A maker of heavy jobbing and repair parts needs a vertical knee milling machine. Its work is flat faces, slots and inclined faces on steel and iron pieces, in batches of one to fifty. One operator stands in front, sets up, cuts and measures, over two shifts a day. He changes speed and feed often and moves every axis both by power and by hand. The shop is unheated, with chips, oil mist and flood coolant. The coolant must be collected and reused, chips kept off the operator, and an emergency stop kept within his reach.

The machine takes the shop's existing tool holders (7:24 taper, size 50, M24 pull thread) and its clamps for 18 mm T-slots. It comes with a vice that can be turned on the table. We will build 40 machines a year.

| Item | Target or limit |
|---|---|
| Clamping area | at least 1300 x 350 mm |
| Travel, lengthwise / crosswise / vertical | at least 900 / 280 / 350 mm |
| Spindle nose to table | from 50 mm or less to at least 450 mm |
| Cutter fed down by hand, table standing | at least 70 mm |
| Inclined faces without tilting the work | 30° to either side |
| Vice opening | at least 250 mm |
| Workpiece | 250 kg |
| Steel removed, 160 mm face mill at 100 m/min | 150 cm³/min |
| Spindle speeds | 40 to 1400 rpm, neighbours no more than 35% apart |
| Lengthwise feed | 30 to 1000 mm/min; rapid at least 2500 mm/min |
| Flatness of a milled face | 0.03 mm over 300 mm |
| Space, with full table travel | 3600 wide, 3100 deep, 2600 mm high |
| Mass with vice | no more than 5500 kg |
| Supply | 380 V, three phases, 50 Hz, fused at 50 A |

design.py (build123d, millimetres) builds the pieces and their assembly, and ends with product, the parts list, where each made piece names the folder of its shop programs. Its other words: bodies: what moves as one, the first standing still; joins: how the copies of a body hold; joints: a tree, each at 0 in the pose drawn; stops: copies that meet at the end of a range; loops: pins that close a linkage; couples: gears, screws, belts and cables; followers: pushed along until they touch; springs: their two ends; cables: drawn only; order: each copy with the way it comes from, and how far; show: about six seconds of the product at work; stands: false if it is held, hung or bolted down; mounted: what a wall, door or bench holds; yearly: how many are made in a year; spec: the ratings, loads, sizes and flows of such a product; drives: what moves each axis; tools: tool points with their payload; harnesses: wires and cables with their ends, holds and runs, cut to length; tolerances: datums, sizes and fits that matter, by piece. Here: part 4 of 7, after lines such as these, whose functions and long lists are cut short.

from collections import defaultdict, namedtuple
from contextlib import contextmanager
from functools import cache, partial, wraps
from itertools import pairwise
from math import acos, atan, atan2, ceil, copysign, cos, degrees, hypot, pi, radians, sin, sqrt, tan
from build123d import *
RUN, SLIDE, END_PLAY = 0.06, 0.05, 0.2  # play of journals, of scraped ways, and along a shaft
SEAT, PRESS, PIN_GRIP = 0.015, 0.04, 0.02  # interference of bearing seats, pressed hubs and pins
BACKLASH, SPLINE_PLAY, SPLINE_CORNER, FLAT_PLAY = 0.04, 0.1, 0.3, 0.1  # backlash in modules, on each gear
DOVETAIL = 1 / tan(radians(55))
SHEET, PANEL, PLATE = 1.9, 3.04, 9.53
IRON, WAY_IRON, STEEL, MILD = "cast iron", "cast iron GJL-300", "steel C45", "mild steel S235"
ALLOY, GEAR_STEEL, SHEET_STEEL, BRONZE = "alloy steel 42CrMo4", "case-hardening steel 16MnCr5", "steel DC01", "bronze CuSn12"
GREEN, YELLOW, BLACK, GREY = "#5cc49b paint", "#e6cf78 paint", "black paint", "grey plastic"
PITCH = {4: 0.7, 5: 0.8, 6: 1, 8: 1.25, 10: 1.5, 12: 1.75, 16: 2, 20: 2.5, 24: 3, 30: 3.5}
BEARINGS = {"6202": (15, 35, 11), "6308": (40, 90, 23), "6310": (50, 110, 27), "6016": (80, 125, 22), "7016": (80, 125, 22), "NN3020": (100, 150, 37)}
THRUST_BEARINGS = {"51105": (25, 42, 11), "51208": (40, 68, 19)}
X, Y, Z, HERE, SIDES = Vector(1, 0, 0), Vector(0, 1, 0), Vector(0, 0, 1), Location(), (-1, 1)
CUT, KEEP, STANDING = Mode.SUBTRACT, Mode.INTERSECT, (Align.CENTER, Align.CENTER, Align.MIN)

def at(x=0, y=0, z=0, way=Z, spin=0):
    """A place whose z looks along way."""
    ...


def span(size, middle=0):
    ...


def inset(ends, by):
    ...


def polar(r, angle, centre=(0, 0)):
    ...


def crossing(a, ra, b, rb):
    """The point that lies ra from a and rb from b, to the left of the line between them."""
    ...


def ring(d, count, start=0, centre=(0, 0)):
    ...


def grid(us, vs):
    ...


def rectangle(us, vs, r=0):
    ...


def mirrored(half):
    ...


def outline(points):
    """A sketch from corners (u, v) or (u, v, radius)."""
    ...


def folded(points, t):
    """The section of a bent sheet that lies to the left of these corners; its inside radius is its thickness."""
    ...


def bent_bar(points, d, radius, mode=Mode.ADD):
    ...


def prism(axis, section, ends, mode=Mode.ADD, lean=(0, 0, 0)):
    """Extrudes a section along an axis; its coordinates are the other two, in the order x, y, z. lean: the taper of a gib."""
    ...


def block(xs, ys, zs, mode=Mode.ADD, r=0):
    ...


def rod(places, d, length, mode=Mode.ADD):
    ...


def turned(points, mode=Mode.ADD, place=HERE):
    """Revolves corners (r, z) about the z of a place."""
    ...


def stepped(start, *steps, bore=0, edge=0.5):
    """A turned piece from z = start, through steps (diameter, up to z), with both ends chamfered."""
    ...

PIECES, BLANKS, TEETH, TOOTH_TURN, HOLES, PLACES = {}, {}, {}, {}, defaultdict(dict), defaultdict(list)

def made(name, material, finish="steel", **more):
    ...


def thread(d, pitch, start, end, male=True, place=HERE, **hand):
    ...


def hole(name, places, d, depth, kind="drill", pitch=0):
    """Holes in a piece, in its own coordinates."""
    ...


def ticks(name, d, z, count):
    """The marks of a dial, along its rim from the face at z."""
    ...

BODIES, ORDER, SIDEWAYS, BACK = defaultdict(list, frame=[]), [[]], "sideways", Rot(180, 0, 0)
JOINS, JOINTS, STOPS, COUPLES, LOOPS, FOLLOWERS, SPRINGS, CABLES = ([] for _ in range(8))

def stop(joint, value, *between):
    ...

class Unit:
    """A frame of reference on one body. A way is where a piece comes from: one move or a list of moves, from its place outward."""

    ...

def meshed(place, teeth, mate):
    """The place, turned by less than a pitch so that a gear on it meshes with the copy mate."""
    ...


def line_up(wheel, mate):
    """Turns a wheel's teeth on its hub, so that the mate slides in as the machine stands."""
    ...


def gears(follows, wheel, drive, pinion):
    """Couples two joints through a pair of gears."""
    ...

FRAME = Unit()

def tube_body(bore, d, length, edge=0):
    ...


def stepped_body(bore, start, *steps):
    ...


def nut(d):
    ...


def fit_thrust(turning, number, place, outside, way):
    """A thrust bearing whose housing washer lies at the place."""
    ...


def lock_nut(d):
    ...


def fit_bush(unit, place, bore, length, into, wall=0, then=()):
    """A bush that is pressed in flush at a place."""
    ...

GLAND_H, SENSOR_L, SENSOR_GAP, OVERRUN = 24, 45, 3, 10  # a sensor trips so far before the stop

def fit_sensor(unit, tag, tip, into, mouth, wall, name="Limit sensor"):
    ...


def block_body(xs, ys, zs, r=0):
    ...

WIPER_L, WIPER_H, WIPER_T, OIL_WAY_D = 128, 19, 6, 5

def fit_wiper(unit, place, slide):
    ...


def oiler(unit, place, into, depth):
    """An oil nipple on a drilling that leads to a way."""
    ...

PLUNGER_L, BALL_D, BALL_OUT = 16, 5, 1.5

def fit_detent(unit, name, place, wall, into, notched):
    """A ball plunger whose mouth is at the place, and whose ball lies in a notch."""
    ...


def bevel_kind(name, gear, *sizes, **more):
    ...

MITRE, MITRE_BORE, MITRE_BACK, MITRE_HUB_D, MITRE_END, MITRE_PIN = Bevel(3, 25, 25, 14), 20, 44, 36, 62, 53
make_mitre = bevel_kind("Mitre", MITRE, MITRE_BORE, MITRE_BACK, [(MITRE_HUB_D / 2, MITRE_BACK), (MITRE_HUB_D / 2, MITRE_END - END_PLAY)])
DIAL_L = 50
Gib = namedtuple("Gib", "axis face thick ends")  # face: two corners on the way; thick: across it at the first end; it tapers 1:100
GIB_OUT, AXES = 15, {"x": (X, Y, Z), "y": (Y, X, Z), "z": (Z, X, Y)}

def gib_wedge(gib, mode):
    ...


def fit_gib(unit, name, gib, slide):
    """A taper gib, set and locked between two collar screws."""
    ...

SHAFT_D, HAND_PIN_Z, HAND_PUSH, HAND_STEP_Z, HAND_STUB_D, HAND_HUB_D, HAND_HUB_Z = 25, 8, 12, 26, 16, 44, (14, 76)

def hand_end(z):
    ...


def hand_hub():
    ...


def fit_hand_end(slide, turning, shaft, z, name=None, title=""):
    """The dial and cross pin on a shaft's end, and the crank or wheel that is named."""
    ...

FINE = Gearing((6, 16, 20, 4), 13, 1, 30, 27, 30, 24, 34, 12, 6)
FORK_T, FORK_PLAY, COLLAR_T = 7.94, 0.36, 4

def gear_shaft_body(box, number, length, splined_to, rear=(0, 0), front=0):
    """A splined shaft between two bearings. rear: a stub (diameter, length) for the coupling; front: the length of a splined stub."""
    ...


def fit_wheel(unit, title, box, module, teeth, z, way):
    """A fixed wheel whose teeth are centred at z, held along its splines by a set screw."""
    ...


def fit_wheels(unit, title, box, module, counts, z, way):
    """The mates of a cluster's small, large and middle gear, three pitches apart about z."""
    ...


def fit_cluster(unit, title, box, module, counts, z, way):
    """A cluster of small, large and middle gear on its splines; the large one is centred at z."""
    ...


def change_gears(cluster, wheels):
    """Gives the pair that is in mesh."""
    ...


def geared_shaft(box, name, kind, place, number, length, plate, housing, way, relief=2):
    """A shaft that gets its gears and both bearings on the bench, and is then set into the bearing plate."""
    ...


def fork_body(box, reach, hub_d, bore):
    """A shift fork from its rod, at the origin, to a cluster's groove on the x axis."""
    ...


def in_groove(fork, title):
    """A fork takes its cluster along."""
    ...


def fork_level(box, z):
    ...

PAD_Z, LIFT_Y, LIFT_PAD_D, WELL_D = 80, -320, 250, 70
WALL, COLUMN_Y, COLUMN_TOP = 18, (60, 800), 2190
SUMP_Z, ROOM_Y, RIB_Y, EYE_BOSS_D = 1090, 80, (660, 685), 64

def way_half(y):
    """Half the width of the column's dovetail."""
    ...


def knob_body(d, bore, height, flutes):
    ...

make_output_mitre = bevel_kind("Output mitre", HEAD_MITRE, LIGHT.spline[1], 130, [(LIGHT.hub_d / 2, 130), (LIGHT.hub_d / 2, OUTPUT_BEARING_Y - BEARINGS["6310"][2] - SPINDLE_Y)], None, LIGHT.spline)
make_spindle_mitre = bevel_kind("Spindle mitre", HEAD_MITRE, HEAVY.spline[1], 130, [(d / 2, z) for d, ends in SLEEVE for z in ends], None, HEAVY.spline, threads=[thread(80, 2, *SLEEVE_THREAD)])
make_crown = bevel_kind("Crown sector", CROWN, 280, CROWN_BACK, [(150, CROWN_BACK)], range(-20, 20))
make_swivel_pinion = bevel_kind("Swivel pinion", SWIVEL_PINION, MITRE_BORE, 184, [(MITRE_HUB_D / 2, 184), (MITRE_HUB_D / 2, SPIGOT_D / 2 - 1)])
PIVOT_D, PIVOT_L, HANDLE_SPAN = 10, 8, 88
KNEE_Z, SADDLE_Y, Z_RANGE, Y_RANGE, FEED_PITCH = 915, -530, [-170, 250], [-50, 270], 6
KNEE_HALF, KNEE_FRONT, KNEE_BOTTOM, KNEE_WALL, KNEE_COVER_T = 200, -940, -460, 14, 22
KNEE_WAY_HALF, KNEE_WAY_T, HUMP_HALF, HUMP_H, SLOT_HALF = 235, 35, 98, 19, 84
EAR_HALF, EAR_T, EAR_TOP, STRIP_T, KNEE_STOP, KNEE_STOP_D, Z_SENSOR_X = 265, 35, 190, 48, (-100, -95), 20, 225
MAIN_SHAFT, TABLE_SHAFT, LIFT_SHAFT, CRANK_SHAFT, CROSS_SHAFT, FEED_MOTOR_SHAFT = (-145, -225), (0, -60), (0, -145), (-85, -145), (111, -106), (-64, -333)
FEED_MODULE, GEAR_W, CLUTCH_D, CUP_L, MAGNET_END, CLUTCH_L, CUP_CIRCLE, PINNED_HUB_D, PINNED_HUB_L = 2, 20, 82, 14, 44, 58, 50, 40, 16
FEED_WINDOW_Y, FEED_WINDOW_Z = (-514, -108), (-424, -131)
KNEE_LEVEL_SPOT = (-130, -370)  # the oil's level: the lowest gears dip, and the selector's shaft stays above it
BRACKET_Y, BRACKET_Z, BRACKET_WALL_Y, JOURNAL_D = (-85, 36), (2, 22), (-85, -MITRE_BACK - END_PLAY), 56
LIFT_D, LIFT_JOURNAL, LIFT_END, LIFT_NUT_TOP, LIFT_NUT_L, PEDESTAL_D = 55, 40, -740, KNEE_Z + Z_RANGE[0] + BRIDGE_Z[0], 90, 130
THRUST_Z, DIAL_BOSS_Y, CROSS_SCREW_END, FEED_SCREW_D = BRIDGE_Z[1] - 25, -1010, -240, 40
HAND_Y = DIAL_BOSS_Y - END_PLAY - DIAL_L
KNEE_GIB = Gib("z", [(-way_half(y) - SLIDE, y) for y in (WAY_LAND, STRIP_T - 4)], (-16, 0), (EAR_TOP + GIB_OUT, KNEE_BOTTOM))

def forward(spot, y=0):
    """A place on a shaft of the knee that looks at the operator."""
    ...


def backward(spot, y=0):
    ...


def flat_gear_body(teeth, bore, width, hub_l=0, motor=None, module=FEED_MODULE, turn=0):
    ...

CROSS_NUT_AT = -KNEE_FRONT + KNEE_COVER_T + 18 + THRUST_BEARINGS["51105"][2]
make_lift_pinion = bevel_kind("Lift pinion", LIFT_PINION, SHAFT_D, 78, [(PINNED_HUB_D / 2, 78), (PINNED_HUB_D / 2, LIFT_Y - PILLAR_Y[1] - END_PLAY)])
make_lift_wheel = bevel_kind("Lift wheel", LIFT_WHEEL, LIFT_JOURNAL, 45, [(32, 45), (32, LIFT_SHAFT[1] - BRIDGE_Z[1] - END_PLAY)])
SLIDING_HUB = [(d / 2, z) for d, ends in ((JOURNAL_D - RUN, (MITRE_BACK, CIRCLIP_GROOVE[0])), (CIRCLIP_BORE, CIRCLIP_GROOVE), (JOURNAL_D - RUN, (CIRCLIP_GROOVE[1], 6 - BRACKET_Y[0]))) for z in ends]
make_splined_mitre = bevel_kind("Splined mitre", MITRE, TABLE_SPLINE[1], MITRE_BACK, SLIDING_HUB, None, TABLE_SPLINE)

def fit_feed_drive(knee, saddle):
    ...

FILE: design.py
def fit_knee():
    knee = FRAME.joint("z axis", "slide", at(z=KNEE_Z), Z_RANGE)
    saddle = knee.joint("y axis", "slide", at(y=SADDLE_Y), Y_RANGE, Y)
    peg = FRAME.peg(at(KNEE_STOP[0], 0, KNEE_Z + KNEE_STOP[1], -Y), KNEE_STOP_D, 40, 28, "Column-1")
    for tag, z in (("z top", KNEE_BOTTOM + Z_RANGE[1] - OVERRUN), ("z bottom", EAR_TOP + Z_RANGE[0] + OVERRUN)):
        fit_sensor(FRAME, tag, forward((Z_SENSOR_X, KNEE_Z + z), STRIP_T + SENSOR_GAP), "Column-1", COLUMN_Y[0] - STRIP_T - SENSOR_GAP, ROOM_Y - COLUMN_Y[0])
    with knee.bench("knee", [-Y * 20, Z * 40, -Y * 700]):
        casting = knee.fit("Knee")
        knee.screw_in("Sight glass", at(KNEE_HALF, *KNEE_LEVEL_SPOT, X), casting, KNEE_WALL)
        for tag, end, travel, side in zip(("y front", "y rear"), SADDLE_ENDS[::-1], Y_RANGE, SIDES):
            tip = at(KEEPER_X - SENSOR_GAP, SADDLE_Y + end + travel - side * OVERRUN, -KNEE_WAY_T - KEEPER_T / 2 - 1, X)
            fit_sensor(knee, tag, tip, casting, KEEPER_X - SENSOR_GAP - KNEE_HALF, 2 * KNEE_WALL)
        crank, cross, *feed_gears = fit_feed_drive(knee, saddle)
        with knee.bench("knee cover", -Y * 250):
            cover = knee.fit("Knee cover")
            for spot, length, wall in ((MAIN_SHAFT, 16, 0), (TABLE_SHAFT, 16, 0), (CRANK_SHAFT, 30, KNEE_FRONT - DIAL_BOSS_Y), (CROSS_SHAFT, 30, KNEE_FRONT - DIAL_BOSS_Y)):
                fit_bush(knee, backward(spot, KNEE_FRONT), SHAFT_D, length, cover, wall)
            knee.hole(cover, forward(CROSS_SHAFT, DIAL_BOSS_Y), THRUST_BEARINGS["51105"][1] + 0.5, 30, "bore")
            knee.screw_in("Sight glass", forward((-139, -64), KNEE_FRONT - KNEE_COVER_T), cover, KNEE_COVER_T)
        face = at(y=KNEE_FRONT, way=-Y)
        knee.screws(face, grid(span(2 * KNEE_HALF - KNEE_WALL), (-290, KNEE_BOTTOM + 14)) + grid((*span(360), *span(220)), (-20,)), 8, [(cover, KNEE_COVER_T)], casting, sink=8.5)
        for x in span(290):
            knee.pin(face * Pos(x, -18, KNEE_COVER_T), 8, 40, cover, casting)
        fit_thrust(cross, "51105", at(z=CROSS_NUT_AT - THRUST_BEARINGS["51105"][2]), knee.body, Z * 200)
        cross.fit(lock_nut(SHAFT_D), at(z=CROSS_NUT_AT))
        with FRAME.bench("pedestal", -Z * 350):
            pedestal, lift_nut = FRAME.fit("Pedestal", at(y=LIFT_Y)), FRAME.fit("Lift nut", at(0, LIFT_Y, LIFT_NUT_TOP))
            FRAME.screws(at(0, LIFT_Y, LIFT_NUT_TOP - 20), ring(102, 4), 10, [(lift_nut, 20)], pedestal, sink=10.5)
    FRAME.screws(at(0, LIFT_Y, PAD_Z), ring(198, 4, 45), 16, [(pedestal, 22)], "Base-1", then=SIDEWAYS)
    for side, name in zip(SIDES, ("Left strip", "Right strip")):
        with knee.bench(name.lower(), X * side * 200):
            strip = knee.fit(name)
            if side < 0:
                fit_gib(knee, "Knee gib", KNEE_GIB, strip)
            oiler(knee, at(side * EAR_HALF, STRIP_T / 2, EAR_TOP - 75, X * side), strip, EAR_HALF - way_half(STRIP_T / 2) + 3)
        knee.screws(at(y=-SLIDE, way=-Y), grid((side * (EAR_HALF - 22),), range(KNEE_BOTTOM + 40, EAR_TOP, 116)), 16, [(casting, EAR_T - SLIDE)], strip)
        fit_wiper(knee, at(side * (WIPER_L / 2 + 1), 0, EAR_TOP, spin=180), casting)
    fit_hand_end(knee, cross, "Cross screw-1", -HAND_Y, "Handwheel", "cross handwheel")  # without a handle, which the crank would strike
    hand, hub = fit_hand_end(knee, crank, "Crank shaft-1", -HAND_Y, "Crank")
    hand.hole(hub, at(0, -HAND_HUB_D / 2, CRANK_ARM_Z, -Y), 22.5, 7, "flat")
    hand.fit("Crank arm", way=-Y * 30, weld=hub)
    for end, other in zip(Z_RANGE, (lift_nut, peg)):
        stop("z axis", end, casting, other)
    for end in Y_RANGE:
        stop("y axis", end, "Nut bracket-1", casting)
    fit_feed_box(knee, *feed_gears)
    return knee, saddle


CRANK_D, CRANK_R, CRANK_ARM_Z = 22.225, 300, 116  # pushed in, the arm still passes in front of the cross handwheel


def bar_body(d, radius, *points):
    with BuildPart() as part:
        bent_bar(points, d, radius)
    return part.part


@made("Crank", MILD)
def make_crank():
    with BuildPart() as part:
        hand_hub()
        stepped(HAND_HUB_Z[1], (HAND_HUB_D, CRANK_ARM_Z + 18), bore=27, edge=0)
    return part.part


make_crank_arm = made("Crank arm", MILD)(bar_body, CRANK_D, 40, (0, 7 - HAND_HUB_D / 2, CRANK_ARM_Z), (0, -CRANK_R, CRANK_ARM_Z), (0, -CRANK_R, CRANK_ARM_Z + 115))


# ================================================================ Feed box: 45/65, then 3 x 3 x 2 sliding gears, then 18/92

FEED_BOX_X, FEED_BOX_WALL, FEED_BOX_END, FEED_BOX_SLOPE = -402, 16, 20, ((-402, -190), (-290, -115))
FEED_BOX_Y, FEED_BOX_Z, FEED_SHAFT_L = inset(FEED_WINDOW_Y, -FEED_BOX_END), inset(FEED_WINDOW_Z, -FEED_BOX_WALL), FEED_WINDOW_Y[1] - FEED_WINDOW_Y[0]
FEED_LID_Y, FEED_LID_Z = (-363, -143), (-414, -270)
FEED_B = polar(110, 172, MAIN_SHAFT)  # shafts and gears
FEED_C = polar(78, 204, FEED_B)
FEED_D = polar(78, 278, FEED_C)
FEED_E = crossing(MAIN_SHAFT, 110, FEED_D, 90)
FEED_RANGE_AT, FEED_OUT_AT, FEED_COARSE_AT, FEED_FINE_AT, FEED_IN_AT = 69, 103.5, 180, 290, 365.5  # along the shafts, from the rear
# The selector: pulled out, turned and pushed home, a drilled disc sets three pairs of racks. z from the box's front
DRUM_SPOT, DRUM_D, DRUM_L, GUIDE_D, GUIDE_L, DISC_Z, DISC_T, SELECTOR_PULL, FEED_KNOB_Z = (-325, -355), 176, 251, 160, 106, 122, 8, 56, (322, 380)
RACK_D, RACK_SPACING, RACK_PINION_Z, RACK_TEETH, RACK_STEPS, FEED_STROKE = 12, 27, 55, 17, (7, 4.5), 2 * FINE.pitch
DRUM_HUB_Z = (DISC_Z + DISC_T + PINNED_HUB_L + SELECTOR_PULL, DRUM_L + 16)
Racks = namedtuple("Racks", "title shaft station r angle every positions")
RACKS = (Racks("Fine feed", FEED_C, FEED_FINE_AT, 61, 220, 1, (0, 1, -1)), Racks("Feed range", FEED_D, FEED_RANGE_AT, 52, 270, 9, (0, -1)),
         Racks("Coarse feed", FEED_D, FEED_COARSE_AT, 70, 355, 3, (0, 1, -1)))


def feed_box_section(wall=0):
    (x0, z0), (x1, z1), (bottom, top) = *FEED_BOX_SLOPE, inset(FEED_BOX_Z, wall)
    return [(-KNEE_HALF, bottom), (x0 + wall, bottom, 26 - wall), (x0 + wall, z0 - wall / 4, 26 - wall), (x1 + wall / 4 - 7 * bool(wall), top, 26 - wall), (-KNEE_HALF, top)]


@made("Feed box", IRON, GREEN)
def make_feed_box():
    ends = (FEED_BOX_Y[0], FEED_WINDOW_Y[1])
    with BuildPart() as part:
        prism("y", feed_box_section(), ends)
        block((-KNEE_HALF - FEED_BOX_WALL, -KNEE_HALF), ends, inset(FEED_BOX_Z, -20))
        rod(backward(DRUM_SPOT, FEED_BOX_Y[0]), DRUM_D, FEED_BOX_END)
        prism("y", feed_box_section(FEED_BOX_WALL), FEED_WINDOW_Y, CUT)
        prism("x", rectangle(inset(FEED_LID_Y, 26), inset(FEED_LID_Z, 26), 10), span(40, FEED_BOX_X), CUT)
    return part.part


@made("Feed plate", IRON, GREEN)
def make_feed_plate():
    with BuildPart() as part:
        prism("y", feed_box_section(), (FEED_WINDOW_Y[1], FEED_BOX_Y[1]))
    return part.part


def rack_body(shoulder, offset):
    """A round rack of module 1 with a stepped tip; shoulder: where it takes a fork, if it does."""
    rear = [shoulder - 18, (10, shoulder)] if shoulder else [RACK_PINION_Z - 36]
    with BuildPart() as part:
        stepped(*rear, (RACK_D - RUN, DISC_Z - FEED_STROKE - 4), (RACK_STEPS[0], DISC_Z), (RACK_STEPS[1], DISC_Z + FEED_STROKE))
        line, slope = (RACK_SPACING - RACK_TEETH) / 2, tan(radians(20))
        gap = outline([(-line - up, side * (pi / 4 + BACKLASH + up * slope)) for side in SIDES for up in (-1.25, 1.1)[::side]])
        prism("y", Compound([Pos(0, RACK_PINION_Z + pi * (k + offset)) * gap for k in range(-10, 11)]), span(RACK_D), CUT)
    return part.part


@made("Selector drum", IRON, GREEN)
def make_selector_drum():
    hub, (back, front) = SHAFT_D / 2 + PLUNGER_L, DRUM_HUB_Z
    with BuildPart() as part:
        turned([(GUIDE_D / 2, 0), (DRUM_D / 2, 0), (DRUM_D / 2, DRUM_L, 3), (hub, DRUM_L), (hub, front), (SHAFT_D / 2, front), (SHAFT_D / 2, back), (25, back),
                (25, back - PINNED_HUB_L), (GUIDE_D / 2, back - PINNED_HUB_L)])
    return part.part


@made("Selector shaft", STEEL)
def make_selector_shaft():
    notch, r = DRUM_L + 8, SHAFT_D / 2
    with BuildPart() as part:
        stepped(30, (SHAFT_D - RUN, FEED_KNOB_Z[1] + 2), edge=1)
        turned([(r, notch - 2.6), (r - 2.6, notch), (r, notch + 2.6)], CUT)
    return part.part


@made("Feed selector dial", STEEL, "blackened steel")
def make_feed_selector_dial():
    rim, back = DRUM_D / 2 - 4, DRUM_L + 0.5
    with BuildPart() as part:
        turned([(SHAFT_D / 2, DRUM_HUB_Z[1]), (32, DRUM_HUB_Z[1]), (32, back), (rim, back), (rim, back + 8), (30, back + 36), (30, FEED_KNOB_Z[0]), (SHAFT_D / 2, FEED_KNOB_Z[0])])
    return part.part


make_feed_shaft = made("Feed gear shaft", ALLOY)(gear_shaft_body, FINE, "6202", FEED_SHAFT_L, FEED_SHAFT_L)
make_bearing_plug = made("Bearing plug", MILD, GREEN)(tube_body, 0, BEARINGS["6202"][1] + PRESS, FEED_BOX_END - BEARINGS["6202"][2] - END_PLAY, 0.5)
make_feed_lid = made("Feed box lid", IRON, GREEN)(block_body, FEED_LID_Y, FEED_LID_Z, (-WALL, 0), 14)
make_rack_guide = made("Rack guide", IRON)(tube_body, SHAFT_D, GUIDE_D - RUN, GUIDE_L, 1)
make_short_rack = made("Short rack", STEEL)(rack_body, 0, 0.5)
make_rack_pinion = made("Rack pinion", GEAR_STEEL)(flat_gear_body, RACK_TEETH, PIVOT_D, PIVOT_L - END_PLAY, 0, None, 1)
make_selector_disc = made("Selector disc", STEEL)(stepped_body, SHAFT_D, DISC_Z, (GUIDE_D - 4, DISC_Z + DISC_T), (PINNED_HUB_D, DISC_Z + DISC_T + PINNED_HUB_L))
make_feed_knob = made("Feed knob", STEEL, "blackened steel")(knob_body, 110, SHAFT_D, FEED_KNOB_Z[1] - FEED_KNOB_Z[0], 12)
TEETH["Rack pinion"] = (1, RACK_TEETH)
ticks("Feed selector dial", DRUM_D - 8, DRUM_L + 0.5, 18)


def fit_feed_selector(knee, box):
    front = knee.on(forward(DRUM_SPOT, FEED_BOX_Y[0]))
    guide = front.fit("Rack guide")
    front.screws(HERE, [polar(62, angle) for angle in (70, 110, 150)], 8, [(guide, GUIDE_L)], box, sink=30, wall=FEED_BOX_END)
    for racks in RACKS:
        title, pair, slider = racks.title, front.on(Rot(0, 0, racks.angle)), Unit(front.frame * Rot(0, 0, racks.angle) * Pos(racks.r, 0), f"{racks.title.lower()} fork")
        shoulder = fork_level(FINE, racks.station) + FORK_T / 2 - FEED_SHAFT_L - FEED_BOX_END
        made(f"{title} rack", STEEL, threads=[thread(10, PITCH[10], shoulder - 18, shoulder - 4)])(rack_body, shoulder, 0)
        for r, way in ((racks.r, 1), (racks.r - RACK_SPACING, -1)):
            pair.hole(guide, at(r, 0, GUIDE_L), RACK_D, GUIDE_L, "ream")
            pair.hole(box, at(r), RACK_D + 0.5, FEED_BOX_END)
            for n in range(18):
                position = way * racks.positions[n // racks.every % len(racks.positions)]
                if position >= 0:
                    hole("Selector disc", at(*polar(r, racks.angle - 20 * n), DISC_Z, -Z), RACK_STEPS[1 - position] + 0.5, DISC_T)
        long_rack = slider.fit(f"{title} rack", way=600)
        slider.fit(nut(10), at(z=shoulder - FORK_T, way=-Z), 12)
        names = [f"{title.lower()} {word}" for word in ("pinion", "short rack")]
        short_rack = pair.joint(names[1], "slide", at(racks.r - RACK_SPACING, spin=180), [-FEED_STROKE * max(racks.positions), FEED_STROKE]).fit("Short rack")
        seat = at(racks.r - RACK_SPACING / 2, -PIVOT_L / 2, RACK_PINION_Z, Y)
        pair.hole(guide, seat * Pos(0, 0, GUIDE_D / 2), 20, GUIDE_D / 2, "flat")
        pinion = pair.joint(names[0], "hinge", seat).fit("Rack pinion", at(z=END_PLAY / 2), 100)
        pair.screw_in("Pivot screw", seat, guide, 15, "tap", 110)
        COUPLES.append({"follows": names[0], "drive": slider.body, "ratio": -360 / (pi * RACK_TEETH), "between": [pinion, long_rack]})
        COUPLES.append({"follows": names[1], "drive": names[0], "ratio": pi * RACK_TEETH / 360, "between": [short_rack, pinion]})
    selector = front.joint("feed selector", "turn-slide", limits={"slide": [0, SELECTOR_PULL]}, after={"feed selector.slide": SELECTOR_PULL})
    own = JOINTS[-1]
    with selector.bench("feed selector", Z * 150):
        shaft, disc = selector.fit("Selector shaft"), selector.fit("Selector disc", way=-150)
        selector.cross_pin(DISC_Z + DISC_T + PINNED_HUB_L / 2, 8, PINNED_HUB_D, disc, shaft)
    drum = front.fit("Selector drum", way=400)
    for way in (-X, Y):
        front.set_screw(20, 8, GUIDE_D - RUN, DRUM_D, drum, way)
    own["holds_by"] = fit_detent(front, "feed detent", at(0, SHAFT_D / 2, DRUM_L + 8, Y), PLUNGER_L, drum, shaft)
    front.peg(at(0, DRUM_D / 2, DRUM_L - 10, Y), 6, 16, 12, drum)
    dial = selector.fit("Feed selector dial")
    selector.set_screw(FEED_KNOB_Z[0] - 14, 6, SHAFT_D - RUN, 60, dial)
    selector.set_screw(FEED_KNOB_Z[0] + 14, 8, SHAFT_D - RUN, 110, selector.fit("Feed knob", at(z=FEED_KNOB_Z[0])))
    stop("feed selector.slide", 0, dial, drum)
    stop("feed selector.slide", SELECTOR_PULL, disc, drum)


def fit_feed_box(knee, feed_pinion, feed_wheel):
    def shaft(letter, spot, teeth, mate, way):
        place = meshed(knee.frame * forward(spot, FEED_WINDOW_Y[1]), teeth, mate)
        return geared_shaft(knee, f"feed shaft {letter}", "Feed gear shaft", place, "6202", FEED_SHAFT_L, plate, box, [-Y * FINE.pitch, way * 200])

    with knee.bench("feed box", [Y * 12, -X * 200]):
        box = knee.fit("Feed box")
        for spot in (FEED_B, FEED_C, FEED_D, FEED_E):
            knee.hole(box, forward(spot, FEED_BOX_Y[0]), BEARINGS["6202"][1], FEED_BOX_END, "bore")
            knee.fit("Bearing plug", backward(spot, FEED_BOX_Y[0]), -20, press=box)
        with knee.bench("feed gears", Y * 450):
            plate = knee.fit("Feed plate")
            with shaft("B", FEED_B, 65, feed_pinion, Z) as unit:
                fine_wheels = fit_wheels(unit, "Feed wheel", FINE, FEED_MODULE, (34, 25, 30), FEED_FINE_AT, 200)
                first = fit_wheel(unit, "Feed wheel", FINE, FEED_MODULE, 65, FEED_IN_AT, 100)
            with shaft("C", FEED_C, 53, fine_wheels[1], -X) as unit:
                coarse_wheels = fit_wheels(unit, "Feed wheel", FINE, FEED_MODULE, (52, 26, 39), FEED_COARSE_AT, 320)
                fine = fit_cluster(unit, "Fine feed", FINE, FEED_MODULE, (44, 53, 48), FEED_FINE_AT, 200)
            with shaft("D", FEED_D, 52, coarse_wheels[1], -Z) as unit:
                ranges = fit_cluster(unit, "Feed range", FINE, FEED_MODULE, (18, 60), FEED_RANGE_AT, -100)
                coarse = fit_cluster(unit, "Coarse feed", FINE, FEED_MODULE, (26, 52, 39), FEED_COARSE_AT, 300)
            with shaft("E", FEED_E, 30, ranges[1], X) as unit:
                *range_wheels, last = [fit_wheel(unit, "Feed output wheel", FINE, FEED_MODULE, teeth, z, 420) for teeth, z in ((72, FEED_RANGE_AT - 3 * FINE.pitch), (30, FEED_RANGE_AT), (18, FEED_OUT_AT))]
            for racks in RACKS:
                spot = polar(racks.r, racks.angle, DRUM_SPOT)
                towards = Vector(racks.shaft) - Vector(spot)
                made(f"{racks.title} fork", MILD)(fork_body, FINE, towards.length, 22, 10.2)
                place = forward(spot, FEED_WINDOW_Y[1] - fork_level(FINE, racks.station)) * Rot(0, 0, degrees(atan2(towards.Y, towards.X)))
                slider = knee.joint(f"{racks.title.lower()} fork", "slide", place, [-FEED_STROKE, FEED_STROKE * max(racks.positions)], after={"feed selector.slide": SELECTOR_PULL})
                in_groove(slider.fit(f"{racks.title} fork", way=-X * 60), racks.title)
        rear = at(y=FEED_WINDOW_Y[1], way=Y)
        knee.screws(rear, [(x, -z) for x, z in grid((-225,), inset(FEED_BOX_Z, 8)) + grid((FEED_BOX_X + 8,), (-410, -205))], 8, [(plate, FEED_BOX_END)], box)
        for z in inset(FEED_BOX_Z, 8):
            knee.pin(backward((-260, z), FEED_BOX_Y[1]), 8, 40, plate, box)
        fit_feed_selector(knee, box)
        lid = knee.fit("Feed box lid", at(FEED_BOX_X, way=X), -50)
        knee.screws(at(FEED_BOX_X, way=-X), [(y, -z) for y, z in grid(inset(FEED_LID_Y, 13), inset(FEED_LID_Z, 13))], 6, [(lid, WALL)], box, sink=6.5, wall=FEED_BOX_WALL)
        knee.screw_in("Drain plug", at(-250, -200, FEED_BOX_Z[1]), box, FEED_BOX_WALL)
        knee.screw_in("Drain plug", at(-250, -200, FEED_BOX_Z[0], -Z), box, FEED_BOX_WALL)
    knee.screws(at(-KNEE_HALF, way=-X), [(y, -z) for y, z in grid((-505, -320, -135), inset(FEED_BOX_Z, -10))], 10, [(box, FEED_BOX_WALL)], "Knee-1")
    for y in (-460, -180):
        knee.pin(at(-KNEE_HALF - FEED_BOX_WALL, y, FEED_BOX_Z[1] + 10, -X), 8, FEED_BOX_WALL + KNEE_WALL, box, "Knee-1")
    line_up(feed_wheel, last)
    chain = ("rapid gear", "feed shaft B", "feed shaft C", "feed shaft D", "feed shaft E", "feed gear")
    pairs = (feed_pinion, first), change_gears(fine, fine_wheels)[::-1], change_gears(coarse, coarse_wheels)[::-1], change_gears(ranges, range_wheels), (last, feed_wheel)
    for k, (driver, driven) in enumerate(pairs):
        gears(chain[k + 1], driven, chain[k], driver)


# ================================================================ Saddle; y from the table's screw, z from the knee's ways

SADDLE_HALF, SADDLE_ENDS, SADDLE_TOP, SADDLE_FOOT_HALF, APRON_END, APRON_BACK, KEEPER_X, KEEPER_T = 462, (-394, 205), 165, 330, 640, -215, 208, 20
TABLE_X, X_RANGE, TABLE_L, TABLE_W, TABLE_H, TONGUE_HALF, TONGUE_H = 378, [-878, 122], 1600, 400, 106, 150, 30
SCREW_Z, TUNNEL_HALF, TUNNEL_Z, NUT_WALL_X, SCREW_KEY = 107, 130, 42, (-200, -159), (1, 30.5, FEED_SCREW_D, 9.9)
HAND_MITRE_X, APRON_SHAFT_Y, HANDWHEEL_X, HANDWHEEL_D, SPOKE_W, APRON_BOSS = 245, -300, 565, 265, 30, 10
APRON_ROOM, APRON_ROOF, APRON_LID = ((WALL - SADDLE_HALF, 180), (SADDLE_ENDS[0] + WALL, -194)), 120, ((186, 632), (-378, -222))
PANEL_X, PANEL_Z, PANEL_DEPTH, CLAMP_X, CLAMP_Z, SADDLE_CLAMP_Y, SIDE_LEVER = (257, 479), (48, 150), 36, 160, 148, -62, (-400, -162)
SHIELD_L, SHIELD_GROOVE_Y, SHIELD_Y = 172, (50, 196), 144
APRON_COVER_SPOT, LUBRICATOR_SPOT = (-36, 90), (-250, 70)
APRON_WINDOW, APRON_PORT, LEDGE_T = (span(156, APRON_COVER_SPOT[0]), (34, 118)), (-420, -225), 14  # the way to the terminals, and the conduit's seat
SADDLE_GIB = Gib("y", [(KNEE_WAY_HALF + SLIDE, z) for z in (-KNEE_WAY_T, 0)], (16, 0), (SADDLE_ENDS[0] - GIB_OUT, SADDLE_ENDS[1]))


def tongue_half(depth):
    return TONGUE_HALF + depth * DOVETAIL


def table_gib(*depths):
    return Gib("x", [(-tongue_half(depth) - SLIDE, SADDLE_TOP - depth) for depth in depths], (-18, 0), (-SADDLE_HALF - GIB_OUT, SADDLE_HALF))

@made("Saddle", WAY_IRON, GREEN)
def make_saddle():
    top, under, deep, reach = SADDLE_TOP - SLIDE, BRACKET_Z[1], TONGUE_H + 1, TABLE_L / 2 - TABLE_X - X_RANGE[1]
    with BuildPart() as part:
        block(span(2 * SADDLE_HALF), SADDLE_ENDS, (under, top))
        block((SADDLE_HALF, APRON_END), (SADDLE_ENDS[0], APRON_BACK), (under, top))
        block(span(2 * SADDLE_FOOT_HALF), SADDLE_ENDS, (-KNEE_WAY_T - SLIDE, under))
        rod(at(HANDWHEEL_X, SADDLE_ENDS[0], SCREW_Z, -Y), 104, APRON_BOSS)
        prism("y", mirrored([(KNEE_WAY_HALF + SLIDE, -50), (KNEE_WAY_HALF + SLIDE, SLIDE), (HUMP_HALF + 5, SLIDE), (HUMP_HALF + 5, under)]), SADDLE_ENDS, CUT)
        gib_wedge(SADDLE_GIB._replace(face=[(KNEE_WAY_HALF + SLIDE, z) for z in (-50, SLIDE)]), CUT)
        block(span(90), SHIELD_GROOVE_Y, (under, under + 10), CUT, r=8)
        prism("x", mirrored([(TUNNEL_HALF, TUNNEL_Z, 12), (TUNNEL_HALF, SADDLE_TOP - deep), (tongue_half(deep) + SLIDE, SADDLE_TOP - deep), (tongue_half(0) + SLIDE, SADDLE_TOP)]), span(2 * SADDLE_HALF), CUT)
        gib_wedge(table_gib(0, deep), CUT)
        # The wall for the nuts, lugs that end the table's travel, and the rooms in the apron
        prism("x", mirrored([(TUNNEL_HALF, TUNNEL_Z), (TUNNEL_HALF, SCREW_Z), (70, SCREW_Z + 20), (40, SCREW_Z + 48)]), NUT_WALL_X)
        for side in SIDES:
            block(sorted((side * reach, side * (reach - 24))), (42, TUNNEL_HALF), (TUNNEL_Z, SCREW_Z + 20))
        rod(at(z=TUNNEL_Z), 56, SCREW_Z - MITRE_END - TUNNEL_Z)
        block(span(48, HAND_MITRE_X), (-TUNNEL_HALF, -MITRE_END), (TUNNEL_Z, SCREW_Z + 22))
        block(*APRON_ROOM, (-50, APRON_ROOF), CUT, r=15)
        rod(at(SIDE_LEVER[0], 0, under + SWITCH_L + 8, -Y), 46, -APRON_ROOM[1][1], CUT)
        for side in SIDES:
            block((side * (HUMP_HALF + 5), side * SADDLE_FOOT_HALF), APRON_ROOM[1], (SLIDE, under))
        block((-SADDLE_FOOT_HALF, -KNEE_WAY_HALF - SLIDE), APRON_ROOM[1], (-KNEE_WAY_T - SLIDE, under))
        block((-SADDLE_HALF + 2, APRON_PORT[0] + 26), span(68, APRON_PORT[1]), (under, under + LEDGE_T), r=8)
        prism("y", rectangle(*APRON_WINDOW, 10), (SADDLE_ENDS[0], APRON_ROOM[1][0]), CUT)
        block((HAND_MITRE_X - 44, HAND_MITRE_X + MITRE_END), (APRON_SHAFT_Y - 52, APRON_SHAFT_Y + MITRE_END), (SCREW_Z - 44, top), CUT, r=10)
        block((HANDWHEEL_X - MITRE_END, HANDWHEEL_X + 50), (APRON_SHAFT_Y - MITRE_END, APRON_SHAFT_Y + 44), (SCREW_Z - 44, top), CUT, r=10)
        prism("y", rectangle(inset(PANEL_X, 14), inset(PANEL_Z, 20), 10), (SADDLE_ENDS[0], SADDLE_ENDS[0] + PANEL_DEPTH), CUT)
    return part.part


@made("Chip shield", SHEET_STEEL, "blackened steel")
def make_chip_shield():
    top = HUMP_H + SHEET + END_PLAY
    with BuildPart() as part:
        prism("y", folded(mirrored([(HUMP_HALF + 2 + SHEET, 4), (HUMP_HALF + 2 + SHEET, top)]), SHEET), (10, SHIELD_L))
        prism("x", folded([(0, top + 10), (0, top - SHEET), (10, top - SHEET)], SHEET), span(60))
    return part.part


def handwheel_casting(stock=0):
    """Rim, three spokes, the handle's boss and the hub, with draft from the middle plane; stock: on the hub's ends."""
    middle, outer, hub = sum(HAND_HUB_Z) / 2, HANDWHEEL_D / 2, HAND_HUB_D / 2 + 0.2
    with BuildPart() as spoke:
        prism("x", mirrored([(SPOKE_W / 2 - 1, middle - 7, 3), (SPOKE_W / 2, middle), (SPOKE_W / 2 - 1, middle + 7, 3)]), (10, outer - 14))
    with BuildPart() as part:
        turned([(outer - 14 + r, *rest) for r, *rest in mirrored([(13.6, middle - 15, 7), (14, middle), (13.6, middle + 15, 7)])])
        with PolarLocations(0, 3, HANDLE_ANGLE):
            add(spoke.part)
        turned([(0, 0), (11.4, 0), (11, 18), (0, 18)], place=at(*HANDLE_SPOT, middle))
        back, front = inset(HAND_HUB_Z, -stock)
        turned([(0, back), (hub - 0.02 * stock, back), (hub + 0.02 * (middle - HAND_HUB_Z[0]), middle), (hub - 0.02 * stock, front), (0, front)])
    return part.part


@made("Handwheel", IRON, YELLOW)
def make_handwheel():
    with BuildPart() as part:
        add(handwheel_casting())
        hand_hub()
    return part.part


def lever_rod_body(length, stud):
    """The stud has a neck and a shoulder, 1 under and 1 over its radius"""
    r = stud / 2
    shoulder = [(r + 1, 0)] + [(r + 1, 4), (7, 12)] * (r + 1 > 7)
    with BuildPart() as part:
        turned([(0, -14), (r, -14), (r, -3), (r - 1, -3), (r - 1, 0), *shoulder, (7, length - 50), (11, length - 44), (12, length - 24), (12, length, 6), (0, length)])
    return part.part


HANDLE_ANGLE, CLAMP_HEAD_D, CLAMP_HEAD_L, TABLE_CLAMP_L, SADDLE_CLAMP_L, CLAMP_PAD_L, CLAMP_BORE = 40, 34, 28, 228, 130, 14, 14
HANDLE_SPOT, WHEEL_AT = polar(HANDWHEEL_D / 2 - 14, HANDLE_ANGLE), APRON_SHAFT_Y - SADDLE_ENDS[0] + APRON_BOSS + END_PLAY + DIAL_L
LEVER_LEAN, CLAMP_SWING, CLAMP_PEG_SPOT = 15, 45, (17, -21)
make_long_lever, make_short_lever = [made(name, STEEL, threads=[thread(stud, 1.5, -14, -3)])(lever_rod_body, length, stud) for name, length, stud in (("Long lever", 300, 16), ("Short lever", 105, 12))]
make_table_clamp, make_saddle_clamp = [made(name, STEEL, "blackened steel", threads=[thread(16, PITCH[16], length - 90, length - 6)])(stepped_body, 0, 0, (12, length - 90), (16, length), (CLAMP_HEAD_D, length + CLAMP_HEAD_L))
                                       for name, length in (("Table clamp screw", TABLE_CLAMP_L), ("Saddle clamp screw", SADDLE_CLAMP_L))]
make_clamp_pad = made("Clamp pad", BRONZE, "bronze")(tube_body, 0, CLAMP_BORE - RUN, CLAMP_PAD_L, 0.5)
make_keeper = made("Keeper", STEEL, GREEN)(block_body, (KEEPER_X, SADDLE_FOOT_HALF), span(SADDLE_ENDS[1] - SADDLE_ENDS[0]), (-KEEPER_T, 0))
make_apron_lid = made("Apron lid", SHEET_STEEL, GREEN)(block_body, *APRON_LID, (0, SHEET), 6)
make_keyed_mitre = bevel_kind("Keyed mitre", MITRE, FEED_SCREW_D + RUN, MITRE_BACK, SLIDING_HUB, None, SCREW_KEY)
make_upright_shaft, make_cross_shaft, make_apron_shaft = [made(name, STEEL)(stepped_body, 0, 32, (MITRE_BORE - RUN, length - 32)) for name, length in (
    ("Upright shaft", SCREW_Z - TABLE_SHAFT[1]), ("Cross shaft", -APRON_SHAFT_Y), ("Apron shaft", HANDWHEEL_X - HAND_MITRE_X))]
make_wheel_shaft = made("Handwheel shaft", STEEL)(stepped_body, 0, 32, (MITRE_BORE - RUN, MITRE_END), *hand_end(WHEEL_AT))
